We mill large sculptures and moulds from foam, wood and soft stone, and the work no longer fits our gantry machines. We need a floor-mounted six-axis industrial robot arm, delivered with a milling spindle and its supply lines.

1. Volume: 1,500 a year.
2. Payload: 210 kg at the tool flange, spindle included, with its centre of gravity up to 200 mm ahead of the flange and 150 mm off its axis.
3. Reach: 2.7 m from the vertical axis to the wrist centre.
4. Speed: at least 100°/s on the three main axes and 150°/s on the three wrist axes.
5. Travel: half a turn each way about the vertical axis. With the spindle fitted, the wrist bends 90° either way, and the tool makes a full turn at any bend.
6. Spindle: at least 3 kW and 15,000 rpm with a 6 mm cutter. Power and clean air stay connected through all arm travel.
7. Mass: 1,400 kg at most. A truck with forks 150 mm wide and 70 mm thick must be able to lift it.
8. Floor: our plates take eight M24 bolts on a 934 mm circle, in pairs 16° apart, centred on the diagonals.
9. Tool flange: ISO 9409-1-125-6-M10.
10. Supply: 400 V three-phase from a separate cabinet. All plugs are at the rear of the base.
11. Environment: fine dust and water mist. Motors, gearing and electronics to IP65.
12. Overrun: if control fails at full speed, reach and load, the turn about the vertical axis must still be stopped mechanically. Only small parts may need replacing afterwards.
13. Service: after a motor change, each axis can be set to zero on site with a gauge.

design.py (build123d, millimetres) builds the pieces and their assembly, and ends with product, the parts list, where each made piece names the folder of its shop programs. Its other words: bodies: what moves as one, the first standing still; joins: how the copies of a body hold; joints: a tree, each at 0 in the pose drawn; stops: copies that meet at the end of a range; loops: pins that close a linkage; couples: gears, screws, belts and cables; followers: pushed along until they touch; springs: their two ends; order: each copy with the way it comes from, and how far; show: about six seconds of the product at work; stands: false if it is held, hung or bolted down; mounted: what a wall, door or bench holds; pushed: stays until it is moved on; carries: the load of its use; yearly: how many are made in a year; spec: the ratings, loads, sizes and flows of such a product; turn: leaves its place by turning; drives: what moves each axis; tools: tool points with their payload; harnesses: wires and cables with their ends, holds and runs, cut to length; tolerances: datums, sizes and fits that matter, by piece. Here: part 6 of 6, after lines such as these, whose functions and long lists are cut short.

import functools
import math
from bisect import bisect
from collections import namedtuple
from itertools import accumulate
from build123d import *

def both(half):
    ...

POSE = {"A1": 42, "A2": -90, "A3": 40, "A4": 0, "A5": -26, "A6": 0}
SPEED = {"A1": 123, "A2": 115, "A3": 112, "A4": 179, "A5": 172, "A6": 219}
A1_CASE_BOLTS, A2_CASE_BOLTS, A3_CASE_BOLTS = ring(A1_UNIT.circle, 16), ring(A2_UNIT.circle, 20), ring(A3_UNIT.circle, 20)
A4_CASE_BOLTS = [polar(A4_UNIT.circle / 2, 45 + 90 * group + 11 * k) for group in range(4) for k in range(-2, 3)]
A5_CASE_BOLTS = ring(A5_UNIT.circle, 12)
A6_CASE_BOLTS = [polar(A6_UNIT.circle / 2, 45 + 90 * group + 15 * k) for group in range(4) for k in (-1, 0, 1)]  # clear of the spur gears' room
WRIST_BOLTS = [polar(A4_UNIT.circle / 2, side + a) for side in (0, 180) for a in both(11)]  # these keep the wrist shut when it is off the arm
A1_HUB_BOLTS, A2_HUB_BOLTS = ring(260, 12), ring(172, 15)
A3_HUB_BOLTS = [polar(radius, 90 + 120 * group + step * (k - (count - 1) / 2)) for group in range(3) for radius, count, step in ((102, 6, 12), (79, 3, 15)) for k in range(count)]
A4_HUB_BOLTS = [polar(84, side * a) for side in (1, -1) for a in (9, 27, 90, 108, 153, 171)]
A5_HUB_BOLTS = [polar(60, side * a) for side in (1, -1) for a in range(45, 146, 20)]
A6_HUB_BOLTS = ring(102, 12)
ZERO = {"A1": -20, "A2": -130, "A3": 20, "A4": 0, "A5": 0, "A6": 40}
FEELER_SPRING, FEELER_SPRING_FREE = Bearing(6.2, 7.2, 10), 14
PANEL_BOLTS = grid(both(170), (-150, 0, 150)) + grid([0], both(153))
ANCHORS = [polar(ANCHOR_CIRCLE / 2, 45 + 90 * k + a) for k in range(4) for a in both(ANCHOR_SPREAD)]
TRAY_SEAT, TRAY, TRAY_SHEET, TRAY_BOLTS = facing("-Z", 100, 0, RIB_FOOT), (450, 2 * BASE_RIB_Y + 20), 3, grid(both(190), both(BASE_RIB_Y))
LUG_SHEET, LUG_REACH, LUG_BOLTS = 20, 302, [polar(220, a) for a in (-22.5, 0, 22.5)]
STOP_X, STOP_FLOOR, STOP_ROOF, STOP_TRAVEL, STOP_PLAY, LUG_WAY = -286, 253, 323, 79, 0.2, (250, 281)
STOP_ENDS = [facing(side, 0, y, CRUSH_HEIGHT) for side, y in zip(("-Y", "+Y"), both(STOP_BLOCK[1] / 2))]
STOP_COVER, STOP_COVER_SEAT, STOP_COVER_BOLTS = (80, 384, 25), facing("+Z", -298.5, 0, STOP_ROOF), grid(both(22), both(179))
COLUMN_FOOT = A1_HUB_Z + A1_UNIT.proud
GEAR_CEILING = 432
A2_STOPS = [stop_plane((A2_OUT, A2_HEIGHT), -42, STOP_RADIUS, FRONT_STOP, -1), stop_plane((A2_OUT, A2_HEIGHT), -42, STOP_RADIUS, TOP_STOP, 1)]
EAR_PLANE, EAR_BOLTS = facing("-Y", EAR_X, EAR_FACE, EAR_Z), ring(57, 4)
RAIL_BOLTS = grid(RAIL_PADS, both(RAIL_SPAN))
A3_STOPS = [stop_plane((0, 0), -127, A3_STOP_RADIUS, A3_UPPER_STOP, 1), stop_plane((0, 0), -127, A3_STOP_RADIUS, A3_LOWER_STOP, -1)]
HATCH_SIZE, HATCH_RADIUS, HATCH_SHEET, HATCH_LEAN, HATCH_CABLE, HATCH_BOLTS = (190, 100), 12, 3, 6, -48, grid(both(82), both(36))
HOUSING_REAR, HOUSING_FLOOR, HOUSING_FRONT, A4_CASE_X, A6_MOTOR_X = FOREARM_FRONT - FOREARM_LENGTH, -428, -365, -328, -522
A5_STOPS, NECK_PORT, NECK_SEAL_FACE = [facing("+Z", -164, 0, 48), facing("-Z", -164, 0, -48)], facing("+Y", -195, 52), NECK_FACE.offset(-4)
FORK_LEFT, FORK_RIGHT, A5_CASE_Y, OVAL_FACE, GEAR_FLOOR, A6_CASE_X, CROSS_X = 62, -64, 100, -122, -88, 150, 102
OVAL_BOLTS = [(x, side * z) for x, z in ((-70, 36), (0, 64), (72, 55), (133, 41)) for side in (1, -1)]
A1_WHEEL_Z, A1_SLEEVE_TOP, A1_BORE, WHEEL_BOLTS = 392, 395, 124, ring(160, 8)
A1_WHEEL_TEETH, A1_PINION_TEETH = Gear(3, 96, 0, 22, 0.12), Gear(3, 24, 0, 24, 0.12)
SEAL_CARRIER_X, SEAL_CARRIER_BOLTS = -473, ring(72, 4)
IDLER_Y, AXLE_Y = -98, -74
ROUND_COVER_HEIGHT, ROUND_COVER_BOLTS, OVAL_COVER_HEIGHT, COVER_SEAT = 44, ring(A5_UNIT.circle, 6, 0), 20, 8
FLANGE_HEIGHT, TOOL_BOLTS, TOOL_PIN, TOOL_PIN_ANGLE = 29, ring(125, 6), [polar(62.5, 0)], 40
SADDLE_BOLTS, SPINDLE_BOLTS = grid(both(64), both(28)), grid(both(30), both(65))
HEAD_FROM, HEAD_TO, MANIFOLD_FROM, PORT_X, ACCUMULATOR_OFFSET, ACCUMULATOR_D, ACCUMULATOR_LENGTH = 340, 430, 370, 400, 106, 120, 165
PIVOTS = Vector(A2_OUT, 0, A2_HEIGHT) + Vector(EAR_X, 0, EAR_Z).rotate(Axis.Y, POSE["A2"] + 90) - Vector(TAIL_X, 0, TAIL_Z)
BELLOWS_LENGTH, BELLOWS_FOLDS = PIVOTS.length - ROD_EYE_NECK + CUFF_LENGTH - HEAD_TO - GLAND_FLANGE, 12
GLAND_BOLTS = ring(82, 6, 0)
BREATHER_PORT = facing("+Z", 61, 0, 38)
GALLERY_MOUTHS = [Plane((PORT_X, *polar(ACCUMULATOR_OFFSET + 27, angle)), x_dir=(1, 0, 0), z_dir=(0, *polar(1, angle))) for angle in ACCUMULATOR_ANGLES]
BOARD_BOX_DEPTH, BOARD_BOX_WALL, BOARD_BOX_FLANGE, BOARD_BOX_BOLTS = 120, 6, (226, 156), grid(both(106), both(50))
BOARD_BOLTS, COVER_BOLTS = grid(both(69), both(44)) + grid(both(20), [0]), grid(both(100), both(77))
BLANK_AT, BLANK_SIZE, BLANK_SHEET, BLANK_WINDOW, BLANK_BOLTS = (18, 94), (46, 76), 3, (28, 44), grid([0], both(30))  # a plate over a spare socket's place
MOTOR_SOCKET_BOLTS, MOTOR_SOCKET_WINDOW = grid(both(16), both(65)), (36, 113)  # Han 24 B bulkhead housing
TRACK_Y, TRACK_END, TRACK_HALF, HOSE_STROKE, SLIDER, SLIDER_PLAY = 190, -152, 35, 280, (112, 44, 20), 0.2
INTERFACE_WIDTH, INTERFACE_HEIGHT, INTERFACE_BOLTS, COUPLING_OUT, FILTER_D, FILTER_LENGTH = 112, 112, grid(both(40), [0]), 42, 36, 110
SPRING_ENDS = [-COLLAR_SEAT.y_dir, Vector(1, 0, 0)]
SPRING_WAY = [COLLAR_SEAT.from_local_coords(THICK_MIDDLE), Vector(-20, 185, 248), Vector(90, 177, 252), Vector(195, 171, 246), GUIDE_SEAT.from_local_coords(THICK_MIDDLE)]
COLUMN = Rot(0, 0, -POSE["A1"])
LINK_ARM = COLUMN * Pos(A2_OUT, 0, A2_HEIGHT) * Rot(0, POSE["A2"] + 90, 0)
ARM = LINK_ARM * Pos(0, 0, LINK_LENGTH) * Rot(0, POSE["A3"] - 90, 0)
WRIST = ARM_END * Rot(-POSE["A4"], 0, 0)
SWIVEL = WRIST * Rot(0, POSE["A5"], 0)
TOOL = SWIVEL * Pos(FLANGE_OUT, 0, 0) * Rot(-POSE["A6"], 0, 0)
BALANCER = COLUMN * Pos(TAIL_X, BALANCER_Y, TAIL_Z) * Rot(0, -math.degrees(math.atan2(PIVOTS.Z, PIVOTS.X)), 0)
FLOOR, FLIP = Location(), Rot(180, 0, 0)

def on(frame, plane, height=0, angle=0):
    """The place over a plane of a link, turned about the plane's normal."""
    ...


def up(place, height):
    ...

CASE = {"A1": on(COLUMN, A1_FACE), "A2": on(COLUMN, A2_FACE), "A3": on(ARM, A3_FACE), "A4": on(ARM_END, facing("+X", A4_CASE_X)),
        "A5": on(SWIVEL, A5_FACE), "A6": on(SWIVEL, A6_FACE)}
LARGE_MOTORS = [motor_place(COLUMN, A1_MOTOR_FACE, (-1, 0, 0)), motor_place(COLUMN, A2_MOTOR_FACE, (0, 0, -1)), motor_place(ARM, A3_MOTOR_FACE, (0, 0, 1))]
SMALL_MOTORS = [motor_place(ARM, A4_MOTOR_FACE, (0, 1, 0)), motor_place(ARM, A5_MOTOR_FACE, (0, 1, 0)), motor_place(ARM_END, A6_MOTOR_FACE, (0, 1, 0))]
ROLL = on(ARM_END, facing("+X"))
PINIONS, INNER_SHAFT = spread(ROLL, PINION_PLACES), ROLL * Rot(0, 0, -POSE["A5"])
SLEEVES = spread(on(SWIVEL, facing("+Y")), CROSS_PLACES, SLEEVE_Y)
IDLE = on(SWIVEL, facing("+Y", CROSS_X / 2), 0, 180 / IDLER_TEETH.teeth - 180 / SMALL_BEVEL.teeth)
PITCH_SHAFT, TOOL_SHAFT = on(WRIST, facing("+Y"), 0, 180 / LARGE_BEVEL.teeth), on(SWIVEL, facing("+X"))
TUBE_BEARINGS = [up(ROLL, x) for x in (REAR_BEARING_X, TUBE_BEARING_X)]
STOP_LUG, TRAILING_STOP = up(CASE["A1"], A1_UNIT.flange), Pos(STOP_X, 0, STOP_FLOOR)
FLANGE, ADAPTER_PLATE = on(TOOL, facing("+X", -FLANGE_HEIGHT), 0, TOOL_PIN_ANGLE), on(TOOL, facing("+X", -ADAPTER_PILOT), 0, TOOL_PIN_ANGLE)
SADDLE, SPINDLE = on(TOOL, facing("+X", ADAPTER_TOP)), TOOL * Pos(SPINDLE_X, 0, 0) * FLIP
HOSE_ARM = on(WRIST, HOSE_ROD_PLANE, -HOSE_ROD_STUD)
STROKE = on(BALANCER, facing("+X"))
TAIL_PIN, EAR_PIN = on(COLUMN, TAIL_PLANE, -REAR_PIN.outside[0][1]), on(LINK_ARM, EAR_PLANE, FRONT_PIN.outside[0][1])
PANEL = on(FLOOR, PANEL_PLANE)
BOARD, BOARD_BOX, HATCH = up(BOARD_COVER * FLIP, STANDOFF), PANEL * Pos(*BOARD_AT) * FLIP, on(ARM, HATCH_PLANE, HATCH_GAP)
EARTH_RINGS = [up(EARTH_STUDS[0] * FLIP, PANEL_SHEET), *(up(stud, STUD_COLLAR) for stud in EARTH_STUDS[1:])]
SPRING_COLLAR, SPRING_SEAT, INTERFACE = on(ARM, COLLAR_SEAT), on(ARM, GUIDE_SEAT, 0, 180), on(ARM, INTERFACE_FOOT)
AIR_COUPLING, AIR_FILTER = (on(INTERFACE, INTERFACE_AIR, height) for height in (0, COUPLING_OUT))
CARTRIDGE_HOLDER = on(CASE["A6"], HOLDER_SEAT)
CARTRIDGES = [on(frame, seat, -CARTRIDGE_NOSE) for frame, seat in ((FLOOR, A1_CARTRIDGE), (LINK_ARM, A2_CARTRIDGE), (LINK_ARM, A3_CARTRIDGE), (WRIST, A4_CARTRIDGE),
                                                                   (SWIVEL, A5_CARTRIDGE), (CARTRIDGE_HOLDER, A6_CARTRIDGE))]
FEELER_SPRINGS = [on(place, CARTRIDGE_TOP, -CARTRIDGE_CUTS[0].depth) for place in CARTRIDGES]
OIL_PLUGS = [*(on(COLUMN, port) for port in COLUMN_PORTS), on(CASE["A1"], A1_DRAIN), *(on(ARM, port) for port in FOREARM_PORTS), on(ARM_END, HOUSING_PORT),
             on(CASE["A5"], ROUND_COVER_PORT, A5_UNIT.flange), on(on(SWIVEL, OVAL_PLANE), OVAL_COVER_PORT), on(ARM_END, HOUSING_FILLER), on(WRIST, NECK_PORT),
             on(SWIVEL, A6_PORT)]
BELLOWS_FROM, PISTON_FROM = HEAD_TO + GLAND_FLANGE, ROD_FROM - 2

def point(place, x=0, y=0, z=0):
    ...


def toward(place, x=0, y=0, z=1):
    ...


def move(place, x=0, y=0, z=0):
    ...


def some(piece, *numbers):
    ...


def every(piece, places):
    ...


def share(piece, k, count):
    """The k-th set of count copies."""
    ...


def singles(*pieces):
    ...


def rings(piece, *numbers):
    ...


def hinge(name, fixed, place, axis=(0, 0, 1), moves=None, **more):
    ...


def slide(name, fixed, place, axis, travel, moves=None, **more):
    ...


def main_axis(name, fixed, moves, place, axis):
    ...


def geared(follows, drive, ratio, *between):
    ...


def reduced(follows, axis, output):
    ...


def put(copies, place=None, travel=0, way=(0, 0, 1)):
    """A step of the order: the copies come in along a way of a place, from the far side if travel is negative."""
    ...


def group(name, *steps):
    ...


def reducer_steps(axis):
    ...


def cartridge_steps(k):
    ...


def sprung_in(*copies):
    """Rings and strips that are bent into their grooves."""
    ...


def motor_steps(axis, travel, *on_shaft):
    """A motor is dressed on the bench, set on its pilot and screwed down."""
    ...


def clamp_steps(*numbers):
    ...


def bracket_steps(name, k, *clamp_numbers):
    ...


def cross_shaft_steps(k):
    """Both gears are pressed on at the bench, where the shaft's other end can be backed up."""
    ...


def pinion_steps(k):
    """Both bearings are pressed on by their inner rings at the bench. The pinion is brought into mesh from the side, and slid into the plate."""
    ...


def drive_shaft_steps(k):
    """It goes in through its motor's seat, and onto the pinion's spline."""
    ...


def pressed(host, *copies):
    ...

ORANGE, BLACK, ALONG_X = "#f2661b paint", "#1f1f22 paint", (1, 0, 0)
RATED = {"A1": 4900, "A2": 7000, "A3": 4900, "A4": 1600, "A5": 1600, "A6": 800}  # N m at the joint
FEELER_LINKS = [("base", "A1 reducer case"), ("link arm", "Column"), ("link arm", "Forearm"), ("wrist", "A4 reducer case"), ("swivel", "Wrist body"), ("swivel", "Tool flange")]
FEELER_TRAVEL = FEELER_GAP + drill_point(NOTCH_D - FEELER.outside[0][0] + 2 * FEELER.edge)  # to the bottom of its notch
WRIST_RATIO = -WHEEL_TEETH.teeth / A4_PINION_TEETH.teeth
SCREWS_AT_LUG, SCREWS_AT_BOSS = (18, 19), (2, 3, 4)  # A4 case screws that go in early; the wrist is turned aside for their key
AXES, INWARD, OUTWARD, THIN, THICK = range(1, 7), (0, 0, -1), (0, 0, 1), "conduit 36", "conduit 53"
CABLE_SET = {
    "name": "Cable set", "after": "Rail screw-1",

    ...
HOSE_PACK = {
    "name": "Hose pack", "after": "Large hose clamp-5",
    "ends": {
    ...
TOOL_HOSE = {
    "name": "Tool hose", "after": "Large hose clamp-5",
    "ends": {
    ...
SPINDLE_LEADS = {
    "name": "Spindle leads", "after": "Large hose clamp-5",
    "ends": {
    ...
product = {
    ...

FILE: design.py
    # Not listed: sealing compound on the joint faces of gear housing, bearing plate, seal carrier, sleeves, wrist covers and board box,
    # retaining compound in the mitre gears, and threadlocker on piston, rod eye, hose rod, tie posts and the screws of the A1 wheel and pinion
    "joins": [
        ["Rear eye-1", "Cylinder tube-1", "weld"], ["Cylinder head-1", "Cylinder tube-1", "weld"], ["Cover gasket-1", "Connector panel-1", "glue"],
        *pressed("Trailing stop-1", *some("Crush tube", 1, 2)),
        *([f"Stop pad-{k}", f"Crush tube-{k}", "press"] for k in (1, 2)),
        *pressed("Cable tube-1", "Tube liner-1"),
        *pressed("A1 pinion-1", "A1 pinion bearing inner ring-1"),
        *pressed("Column-1", "Cable tube seal-1", "Rear pin-1"),
        *([f"{axis} O-ring-1", f"{axis} reducer case-1", "press"] for axis in POSE),  # O-rings are stretched into their grooves
        ["Tube O-ring-1", "Cable tube-1", "press"],
        *([f"Motor O-ring-{k}", f"Main motor housing-{k}", "press"] for k in (1, 2, 3)),
        *pressed("A1 wheel-1", "A1 wheel bearing inner ring-1"),
        *pressed("Rear eye-1", "Eye bearing outer ring-1"),
        *pressed("Rod eye-1", "Eye bearing outer ring-2"),
        *pressed("Gland-1", "Rod seal-1"),
        *pressed("Forearm-1", "A3 input seal-1"),
        *pressed("Seal carrier-1", "A6 shaft seal-1"),
        *pressed("Gear housing-1", *some("Pinion seal", 1, 2), *some("Housing dowel", 1, 2)),
        *pressed("Bearing plate-1", "A4 wheel bearing outer ring-1"),
        *(join for k in (1, 2) for join in (*([coupling, f"Drive shaft-{k}", "glue"] for coupling in share("Coupling", k, 2)),
                                            *pressed(f"A{k + 3} pinion-1", *some("Pinion bearing inner ring", k, k + 2)),
                                            *pressed(f"Bearing sleeve-{k}", f"Sleeve seal-{k}", *share("Small bearing outer ring", k, 2)),
                                            *pressed(f"Cross shaft-{k}", f"Spur gear-{k}", f"Small mitre gear-{k + 1}", *share("Small bearing inner ring", k, 2)))),
        *([copy, "A4 reducer input-1", "glue"] for copy in ("A4 wheel-1", "A4 wheel bearing inner ring-1")),  # slid on with retaining compound; a key drives the wheel
        *pressed("Wrist body-1", "End cap-1", "Fork seal-1", "Neck seal-1", "Support bearing outer ring-1", "Tube bearing outer ring-2"),
        *pressed("A5 tube-1", "A5 wheel-1", "Large mitre gear-1", *some("Tube bearing inner ring", 1, 2), "Needle bearing-1", "Inner shaft seal-1"),
        *pressed("A5 reducer input-1", "Large mitre gear-2"),
        *pressed("A6 shaft-1", "Small mitre gear-1"),
        *pressed("Swivel housing-1", "Idler axle-1"),
        *pressed("Idler gear-1", *some("Small bearing outer ring", 5, 6)),
        ["Small mitre gear-4", "A6 reducer input-1", "glue"],  # slid on over its key with high-strength retaining compound; its thrust holds it against the shoulder
        *pressed("Tool flange-1", "Tool dowel-1"),
        *pressed("Spindle rotor-1", "Cutter-1"),  # a shrink-fit extension
    ],
    "joints": [
        main_axis("A1", "base", "column", up(COLUMN, COLUMN_FOOT), (0, 0, -1)),
        main_axis("A2", "column", "link arm", LINK_ARM, (0, 1, 0)),
        main_axis("A3", "link arm", "forearm", ARM, (0, 1, 0)),
        main_axis("A4", "forearm", "wrist", WRIST, (-1, 0, 0)),
        main_axis("A5", "wrist", "swivel", SWIVEL, (0, 1, 0)),
        main_axis("A6", "swivel", "flange", TOOL, (-1, 0, 0)),
        hinge("spindle", "flange", SPINDLE),
        hinge("A1 centre gear", "column", up(COLUMN, GEAR_CEILING)),
        hinge("A1 rotor", "column", LARGE_MOTORS[0] * FLIP),
        hinge("A2 rotor", "column", LARGE_MOTORS[1]),
        hinge("A3 rotor", "forearm", LARGE_MOTORS[2]),
        *(hinge(f"A{k + 4} rotor", "forearm", place) for k, place in enumerate(SMALL_MOTORS)),
        hinge("A4 centre gear", "forearm", up(ROLL, HOUSING_FRONT)),
        hinge("A5 tube", "forearm", TUBE_BEARINGS[0]),
        hinge("A5 input", "wrist", up(PITCH_SHAFT, A5_CASE_Y)),
        *(hinge(f"cross shaft {k + 1}", "swivel", place) for k, place in enumerate(SLEEVES)),
        hinge("idler", "swivel", up(IDLE, IDLER_Y)),
        hinge("A6 input", "swivel", CASE["A6"]),
        hinge("balancer pivot", "column", BALANCER, (0, 1, 0), "balancer cylinder"),
        slide("balancer stroke", "balancer cylinder", up(STROKE, HEAD_TO), (0, 0, 1), [-4, 250], "balancer rod"),
        slide("trailing stop", "base", TRAILING_STOP, (0, 1, 0), list(both(STOP_TRAVEL))),
        slide("hose slider", "forearm", SPRING_COLLAR, (0, -1, 0), [0, HOSE_STROKE]),
        *(slide(f"feeler {k}", link, place, INWARD, [0, FEELER_TRAVEL], after={axis: ZERO[axis] - POSE[axis]}) for k, axis, place, (link, _) in zip(AXES, POSE, CARTRIDGES, FEELER_LINKS)),
    ],
    "stops": [
        *({"joint": "trailing stop", "at": at, "between": [f"Stop pad-{k}", "Base frame-1"]} for k, at in enumerate(both(STOP_TRAVEL), 1)),
        *({"joint": "hose slider", "at": at, "between": ["Hose slider-1", "Hose rail-1"]} for at in (0, HOSE_STROKE)),
        *({"joint": f"feeler {k}", "at": 0, "between": [f"Feeler clip-{k}", f"Zeroing cartridge-{k}"]} for k in AXES),
        *({"joint": f"feeler {k}", "at": FEELER_TRAVEL, "between": [f"Feeler-{k}", f"{notched}-1"]} for k, (_, notched) in zip(AXES, FEELER_LINKS)),
    ],
    "followers": [{"joint": "trailing stop", "between": ["Trailing stop-1", "Stop lug-1"], "pushed": True}],
    "loops": [{"between": ["balancer rod", "link arm"], "at": point(BALANCER, PIVOTS.length), "axis": toward(BALANCER, 0, 1, 0)}],
    # The bellows only stretches with the rod. The spring of A2 is the gas in the accumulators
    "springs": [
        {"copy": "Bellows-1", "from": ["balancer cylinder", point(STROKE, z=BELLOWS_FROM)], "to": ["balancer rod", point(STROKE, z=BELLOWS_FROM + BELLOWS_LENGTH)]},
        {"copy": "Hose spring-1", "from": ["forearm", point(ARM, *SPRING_WAY[-1])], "to": ["hose slider", point(ARM, *SPRING_WAY[0])]},  # 40 N at rest, 140 N drawn out
        *({"copy": f"Feeler spring-{k}", "from": [link, point(seat)], "to": [f"feeler {k}", point(seat, z=FEELER_SPRING.width)]}
          for k, seat, (link, _) in zip(AXES, FEELER_SPRINGS, FEELER_LINKS)),
    ],
    # The wrist is a differential: the A5 tube turns with A4 too, and the A6 shaft with A4 and A5. Each couple names its main driver only
    "couples": [
        reduced("A1 centre gear", "A1", "case"),
        geared("A1 rotor", "A1 centre gear", -A1_WHEEL_TEETH.teeth / A1_PINION_TEETH.teeth, "A1 pinion-1", "A1 wheel-1"),
        reduced("A2 rotor", "A2", "carrier"),
        reduced("A3 rotor", "A3", "carrier"),
        reduced("A4 centre gear", "A4", "carrier"),
        geared("A4 rotor", "A4 centre gear", WRIST_RATIO, "A4 pinion-1", "A4 wheel-1"),
        reduced("A5 input", "A5", "case"),
        geared("A5 tube", "A5 input", 1, "Large mitre gear-1", "Large mitre gear-2"),
        geared("A5 rotor", "A5 tube", WRIST_RATIO, "A5 pinion-1", "A5 wheel-1"),
        reduced("A6 input", "A6", "carrier"),
        geared("cross shaft 2", "A6 input", 1, "Small mitre gear-3", "Small mitre gear-4"),
        geared("idler", "cross shaft 2", -1, "Idler gear-1", "Spur gear-2"),
        geared("cross shaft 1", "idler", -1, "Spur gear-1", "Idler gear-1"),
        geared("A6 rotor", "cross shaft 1", -1, "Small mitre gear-1", "Small mitre gear-2"),
    ],
    # The A6 motor turns with A4 as well as with A5
    "drives": [
        *({"joint": axis, "by": [f"{motor} housing-{k}", f"{motor} rotor-{k}"], "rated": RATED[axis], "peak": round(2.4 * RATED[axis]), "speed": SPEED[axis], "brake": True, **more}
          for axis, motor, k, more in (("A1", "Main motor", 1, {}), ("A2", "Main motor", 2, {}), ("A3", "Main motor", 3, {}),
                                       ("A4", "Wrist motor", 1, {}), ("A5", "Wrist motor", 2, {"with": "A4"}), ("A6", "Wrist motor", 3, {"with": "A5"}))),
        {"joint": "spindle", "by": ["Spindle stator-1", "Spindle rotor-1"], "rated": 3.2, "peak": 5, "speed": 108000},  # held to 18000 rpm with the slim extension
    ],
    "tools": [{"on": "Tool flange-1", "at": point(TOOL), "payload_kg": 210}],  # the spindle counts toward it
    "order": [
        # The column is built up hanging, and lowered with its reducer onto the base.
        group("A1 unit", *reducer_steps("A1"), put("Oil plug-4", OIL_PLUGS[3], 20), put("A1 wheel-1", COLUMN, 30), put(every("A1 wheel screw", WHEEL_BOLTS), COLUMN, 80),
              put(rings("A1 wheel bearing", 1), COLUMN, 30)),  # the bearing is warmed, and drops on
        group("cable tube", put("Cable tube-1"), put("Tube O-ring-1", COLUMN, 240)),
        group("trailing stop", put("Trailing stop-1"), *(put(f"{piece}-{k}", on(TRAILING_STOP, end), 40) for piece in ("Crush tube", "Stop pad") for k, end in enumerate(STOP_ENDS, 1))),
        group("base", put("Base frame-1"), put("@trailing stop", FLOOR, 130), put("Stop cover-1", FLOOR, 60),
              put(every("Stop cover screw", STOP_COVER_BOLTS), FLOOR, 80), *cartridge_steps(1), put("Earth stud-3", FLOOR, -240)),
        group("pedestal", put("Column-1"), put("Cable tube seal-1", COLUMN, -110), put("@A1 unit", COLUMN, -100), put(every("A1 case screw", A1_CASE_BOLTS), COLUMN, -150),
              put("Stop lug-1", COLUMN, -40), put(every("Stop lug screw", LUG_BOLTS), COLUMN, -60), put("@cable tube", COLUMN, -260), put("@base", COLUMN, -150),
              put(every("A1 hub screw", A1_HUB_BOLTS), COLUMN, -290), put(some("Tie post", 1, 2), COLUMN, -290),
              put("Cable tray-1", FLOOR, -40), put(every("Tray screw", TRAY_BOLTS), FLOOR, -40)),
        put("@pedestal"),
        *({"put": [f"Anchor {part}-{k}"], "path": [[0, 0, 70], [x, y, 0]]} for k, (x, y) in enumerate(ANCHORS, 1) for part in ("washer", "bolt")),
        put("Tube liner-1", COLUMN, 740), put([*some("Tie post", 3, 4, 5), "Oil plug-1"], COLUMN, 340), put(some("Oil plug", 2, 3), CASE["A2"], -90),
        *(put(f"Stop buffer-{k + 1}", on(COLUMN, stop), 25) for k, stop in enumerate(A2_STOPS)), put("Rear pin-1", TAIL_PIN, 70),
        *bracket_steps("Long bracket-1", 1), group("rear bracket", put("Long bracket-2"), *clamp_steps(2)), *bracket_steps("@rear bracket", 2),
        *bracket_steps("Short bracket-1", 3, 1),
        group("A1 pinion", put("A1 pinion-1"), put(rings("A1 pinion bearing", 1), COLUMN, 90)),
        *motor_steps(1, 400, put("@A1 pinion", COLUMN, -70), put("A1 pinion washer-1", COLUMN, -30), put("A1 pinion screw-1", COLUMN, -110)),
        group("A2 unit", *reducer_steps("A2")), put("@A2 unit", CASE["A2"], 140), put(every("A2 case screw", A2_CASE_BOLTS), CASE["A2"], 100), *motor_steps(2, 140),
        put("Link arm-1", CASE["A2"], 150), put(every("A2 hub screw", A2_HUB_BOLTS), CASE["A2"], 320), put("Earth stud-2", CASE["A2"], 320),
        *cartridge_steps(2), *cartridge_steps(3),
        # The balancer goes onto its rear pin, and is swung up into the link arm's ear.
        group("piston", put("Piston rod-1"), put("Piston O-ring-1", STROKE, -40), put("Piston-1", STROKE, -40), put("Piston seal-1", STROKE, -30),
              sprung_in(*some("Piston guide strip", 1, 2))),
        group("gland", put("Gland-1"), sprung_in(*singles("Rod seal", "Rod guide strip", "Rod wiper")), put("Gland O-ring-1", STROKE, -20)),
        group("balancer", put("Cylinder tube-1"), put("Rear eye-1", STROKE, -30), put("Cylinder head-1", STROKE, 50), put("@piston", STROKE, 380),
              put("@gland", STROKE, 130), put(every("Gland screw", GLAND_BOLTS), STROKE, 110), put(["Bellows-1", *some("Bellows clip", 1, 2)], STROKE, 90), put("Rod eye-1", STROKE, 40),
              *(put(rings("Eye bearing", k), TAIL_PIN, 70) for k in (1, 2)), put(some("Large bonded seal", 1, 2), STROKE, -30), put(some("Accumulator", 1, 2), STROKE, -30),
              *(put(copy, on(BALANCER, port), 30) for copy, port in zip(singles("Bursting disc", "Gallery plug", "Breather"), (*GALLERY_MOUTHS, BREATHER_PORT))),
              put(some("Small bonded seal", 1, 2), TAIL_PIN, 40), put(singles("Pressure gauge", "Filling valve"), TAIL_PIN, 40)),
        {"put": ["@balancer"], "turn": {"at": point(BALANCER), "axis": toward(BALANCER, 0, 1, 0), "angle": 12}, "from": toward(TAIL_PIN), "travel": 250},
        put("Front pin-1", EAR_PIN, 170), put(every("Front pin screw", EAR_BOLTS), EAR_PIN, 70), put("Eye cover-1", TAIL_PIN, 40), put(some("Eye cover washer", 1, 2), TAIL_PIN, 20),
        put(some("Eye cover screw", 1, 2), TAIL_PIN, 60), *clamp_steps(3, 7),
        # The wrist is built on a bench.
        group("A4 unit", *reducer_steps("A4"), put("Hub O-ring-1", ROLL, 10), put(some("A4 case screw", *SCREWS_AT_BOSS), ROLL, 175)),
        group("bearing plate", put("Bearing plate-1"), put(rings("A4 wheel bearing", 1), ROLL, -30), put(some("Pinion wave spring", 1, 2), ROLL, -30)),
        group("A5 tube", put("A5 tube-1"), put("Needle bearing-1", ROLL, 20), put(rings("Tube bearing", 2), ROLL, 50), put("Large shim-1", ROLL, 40),
              put("Large key-2", ROLL, 30, ALONG_X), put("Large mitre gear-1", ROLL, 40)),
        group("A6 shaft", put("A6 shaft-1"), put("Circlip-2", ROLL, 30), put("Small shim-10", ROLL, 30), put("Small key-1", INNER_SHAFT, 20, ALONG_X), put("Small mitre gear-1", ROLL, 30)),
        group("gear housing", put("Gear housing-1"), put([*some("Pinion seal", 1, 2), *some("Housing dowel", 1, 2)], ROLL, 100),
              put("Oil plug-7", OIL_PLUGS[6], 20), put("Oil plug-10", OIL_PLUGS[9], 20)),
        group("seal carrier", put("Seal carrier-1"), put(rings("A6 shaft bearing", 1), ROLL, 20), put("Bore circlip-1", ROLL, 10)),
        group("A5 unit", *reducer_steps("A5"), put("Hub O-ring-2", PITCH_SHAFT, -30), put("Large shim-2", PITCH_SHAFT, -30), put("Large key-4", PITCH_SHAFT, 30, ALONG_X),
              put("Large mitre gear-2", PITCH_SHAFT, -40)),
        group("A6 unit", *reducer_steps("A6"), put("Small shim-11", TOOL_SHAFT, -30), put("Small key-6", TOOL_SHAFT, 20, ALONG_X), put("Small mitre gear-4", TOOL_SHAFT, -30)),
        group("idler", put("Idler gear-1"), put(rings("Small bearing", 5), IDLE, 20), put("Small shim-7", IDLE, -20), put("Small shim-8", IDLE, -20),
              put(rings("Small bearing", 6), IDLE, -20)),
        group("wrist", put("Wrist body-1"), put("Neck seal-1", ROLL, -30), put("Oil plug-11", OIL_PLUGS[10], 20),
              put("@A4 unit", ROLL, -40), put(every("A4 hub screw", A4_HUB_BOLTS), ROLL, 60), put("@bearing plate", ROLL, -160),
              *(put(f"Wrist buffer-{k}", on(WRIST, stop), 20) for k, stop in enumerate(A5_STOPS, 1)), *cartridge_steps(4),
              put("Large key-3", ROLL, 120, ALONG_X), put("A4 wheel-1", ROLL, -50),
              put("@A5 tube", ROLL, 550), put("Large key-1", ROLL, 80, ALONG_X), put("A5 wheel-1", ROLL, -50),
              *pinion_steps(1), *pinion_steps(2), put("@gear housing", ROLL, -140), put(every("Closing screw", WRIST_BOLTS), ROLL, -140),
              put("Wave spring-1", ROLL, -100), put(rings("Tube bearing", 1), ROLL, -100), put("Tube circlip-1", ROLL, -90),
              put("@A6 shaft", ROLL, 600), put("Inner shaft seal-1", ROLL, -90),  # both seals of this shaft go on over a thimble that covers its spline and grooves
              put("Circlip-3", ROLL, -80), put("Small shim-9", ROLL, -80), put("@seal carrier", ROLL, -80),
              put(every("Seal carrier screw", SEAL_CARRIER_BOLTS), ROLL, -90), put("Circlip-4", ROLL, -70), put("A6 shaft seal-1", ROLL, -70),
              {"put": ["Coupling clip-1"], "path": [move(INNER_SHAFT, -20), move(ROLL, z=-60)]}, put("A6 coupling-1", ROLL, -80),
              put("End cap-1", ROLL, 60), put(rings("Support bearing", 1), PITCH_SHAFT, -30), put("Fork seal-1", PITCH_SHAFT, -30),
              put(some("A4 case screw", *SCREWS_AT_LUG), ROLL, 175),  # these stand in their holes before the A5 cartridge's lug covers their way
              # The first sleeve centres the fork on its support bearing before the A5 reducer is screwed down.
              put("Swivel housing-1", TOOL_SHAFT, 260), put("Oil plug-12", OIL_PLUGS[11], 20), *cross_shaft_steps(1),
              put("@A5 unit", PITCH_SHAFT, 100), put(every("A5 hub screw", A5_HUB_BOLTS), PITCH_SHAFT, 110),
              put(every("A5 case screw", A5_CASE_BOLTS), PITCH_SHAFT, 60), *cartridge_steps(5), put("Round cover-1", PITCH_SHAFT, 40),
              put([*every("Round cover screw", ROUND_COVER_BOLTS), "Oil plug-8"], PITCH_SHAFT, 60),
              *cross_shaft_steps(2), put("Idler axle-1", IDLE, -60), put("@idler", IDLE, -40), put("Circlip-1", IDLE, -20),
              put("Oval cover-1", IDLE, -30), put([*every("Oval cover screw", OVAL_BOLTS), "Oil plug-9"], IDLE, -40),
              put("@A6 unit", TOOL_SHAFT, 50), put(every("A6 case screw", A6_CASE_BOLTS), TOOL_SHAFT, 60), put("Tool flange-1", TOOL_SHAFT, 30),
              put([*every("A6 hub screw", A6_HUB_BOLTS), "Tool dowel-1"], TOOL_SHAFT, 50), put("Cartridge holder-1", CARTRIDGE_HOLDER, 20),
              put(some("Holder screw", 1, 2), CARTRIDGE_HOLDER, 40), *cartridge_steps(6), *motor_steps(6, 60)),
        # Forearm and hose rail
        group("A3 unit", *reducer_steps("A3")),
        group("forearm", put("Forearm-1"), put("A3 input seal-1", CASE["A3"], 130), *(put(f"Stop buffer-{k + 3}", on(ARM, stop), 25) for k, stop in enumerate(A3_STOPS)),
              put("Oil plug-5", ARM, 40), put("Oil plug-6", ARM, -40), put("@A3 unit", CASE["A3"], 230), put(every("A3 case screw", A3_CASE_BOLTS), CASE["A3"], 80),
              *motor_steps(3, 90)),
        put("@forearm", CASE["A3"], -90), put(every("A3 hub screw", A3_HUB_BOLTS), CASE["A3"], 200), put("Tie post-6", CASE["A3"], 300),
        group("spring", put("Hose spring-1"), put("Spring collar-1", ARM, -60, SPRING_ENDS[0]), put("Spring seat-1", ARM, 60, SPRING_ENDS[1])),
        group("rail", put("Hose rail-1"), put("Interface plate-1", INTERFACE, 40), put(every("Interface plate screw", INTERFACE_BOLTS), INTERFACE, 140),
              put(["Round socket-3", "Air coupling-1"], AIR_COUPLING, 40), put("Air filter-1", AIR_COUPLING, 30), *clamp_steps(6, 8, 9)),
        put("@rail", ARM, 120), put(every("Rail screw", RAIL_BOLTS), ARM, 40),
        # The cable set is laid through the open connection box, and the A6 motor is plugged as the wrist comes in.
        put("Earth nut-2", EARTH_RINGS[1], 20), put("Earth nut-3", EARTH_RINGS[2], 20),
        put("@spring", ARM, 200), clamp_steps(11)[1], put("Hose slider-1", SPRING_COLLAR, -15), put(some("Slider screw", 1, 2), SPRING_COLLAR, 110),
        put("@wrist", ROLL, 360),
        *({"put": [f"A4 case screw-{k}"], "path": [move(ROLL, z=175), move(ROLL, 2 * x, 2 * y)]} for k, (x, y) in enumerate(A4_CASE_BOLTS, 1) if k not in SCREWS_AT_LUG + SCREWS_AT_BOSS),
        *drive_shaft_steps(1), *drive_shaft_steps(2), *motor_steps(4, 420), *motor_steps(5, 420),
        group("hatch", put("Hatch cover-1"), put("Hatch grommet-1", HATCH, 20)),
        put("Hatch gasket-1", HATCH, 15), put("@hatch", HATCH, 15), put(every("Hatch screw", HATCH_BOLTS), HATCH, 30),
        # Spindle and hose pack
        put("Adapter plate-1", FLANGE, 30), put(every("Tool screw", TOOL_BOLTS), FLANGE, 50), put(singles("Slip ring rotor", "Slip ring stator"), FLANGE, 50),
        put("Hose rod-1", HOSE_ARM, 30), *clamp_steps(10),
        group("spindle", put(singles("Spindle housing", "Spindle stator", "Spindle rotor")), put("Spindle bracket-1", FLANGE, -30),
              put(every("Spindle screw", SPINDLE_BOLTS), FLANGE, -50), put("Cutter-1", SPINDLE, 50), put(["Round socket-2", "Air union-2"], SPINDLE, -180)),
        put("@spindle", FLANGE, 40), put(every("Spindle bracket screw", SADDLE_BOLTS), FLANGE, 150),
        *clamp_steps(4, 5),
        # Both harnesses are tied in the base. The panel is held off for their plugs, the earth rings and their nut, and then screwed on.
        group("panel", put("Connector panel-1"), put(singles("Power socket", "Data socket", "Round socket", "Air union", "Earth stud", "Cover gasket"), PANEL, 40),
              put(every("Socket screw", MOTOR_SOCKET_BOLTS), PANEL, 40), put("Earth nut-4", PANEL, 30),
              put("Blanking plate-1", PANEL, 40), put(every("Blanking plate screw", BLANK_BOLTS), PANEL, 40),
              put("Board box-1", PANEL, -30), put(every("Board box screw", BOARD_BOX_BOLTS), PANEL, -140), put("Box grommet-1", PANEL, -20)),
        put("@panel", PANEL, 150), put("Earth nut-1", PANEL, -30), put(every("Panel screw", PANEL_BOLTS), PANEL, 30),
        group("board", put("Board cover-1"), put(every("Standoff", BOARD_BOLTS), BOARD, 20), put("Resolver board-1", BOARD, 20), put(every("Board screw", BOARD_BOLTS), BOARD, 20)),
        put("@board", PANEL, 50), put(every("Board cover screw", COVER_BOLTS), PANEL, 30),
    ],
    # Supply rails, all from the control cabinet, which is left out:
    #   Six servo inverters, 3 x 400 V, each with its fuse. At rated torque A2 takes 23.5 A (56 A peak), A1 and A3 17.4 A (42 A peak), and A4 to A6 up to
    #   8.6 A (21 A peak): X30, a power cable each, XM1 to XM6.
    #   Brake outputs, 24 V 1.2 A each: a pair in each power cable. The stop circuit cuts inverters and brake outputs, and the brakes fall in.
    #   Electronics, 24 V 0.7 A, with the data line: X31 to X7 of the resolver board, which makes 12 V and 5 V behind a 1 A fuse.
    #   Resolvers and temperature sensors: X1 to X6 of the board, a resolver cable each, XP1 to XP6.
    #   Spindle inverter, 3 x 400 V 9 A: X81 to X82, X83 to X84, the slip ring, and its lead to X91. Sealing air, 6 bar: the yellow hoses, the filter and the slip ring.
    #   Earth: from the frame contact of X30 to the panel's stud, on to the base frame's and to the link arm's; and a core in each power cable for column, forearm and spindle.
    "harnesses": [CABLE_SET, HOSE_PACK, TOOL_HOSE, SPINDLE_LEADS],
    "show": [
        {"move": {"A1": -20, "A2": 12, "A3": 28, "A4": 25, "A5": -25, "A6": -30, "spindle": 720}, "seconds": 1.5},
        {"move": {"A1": 25, "A2": 30, "A3": 45, "A4": -30, "A5": -40, "A6": 35, "spindle": 1440}, "seconds": 1.5},
        {"move": {"A1": -10, "A2": -40, "A3": 60, "A4": 15, "A5": 90, "A6": -45, "hose slider": 220, "spindle": 2160}, "seconds": 1.8},
        {"move": {"A1": 0, "A2": 0, "A3": 0, "A4": 0, "A5": 0, "A6": 0, "hose slider": 0, "spindle": 2880}, "seconds": 1.4},
    ],
    "carries": [{"on": ["Tool flange-1"], "newtons": 2060}],
    "tolerances": {"together": [["Gear housing", "Bearing plate"]]},
    "stands": False,
    "mounted": ["Base frame-1", *every("Anchor bolt", ANCHORS)],
    "spec": {"grams": 1115000, "volts": 400, "ip": 65, "mates": [["Tool flange-1", "PCD 125"]]},
}
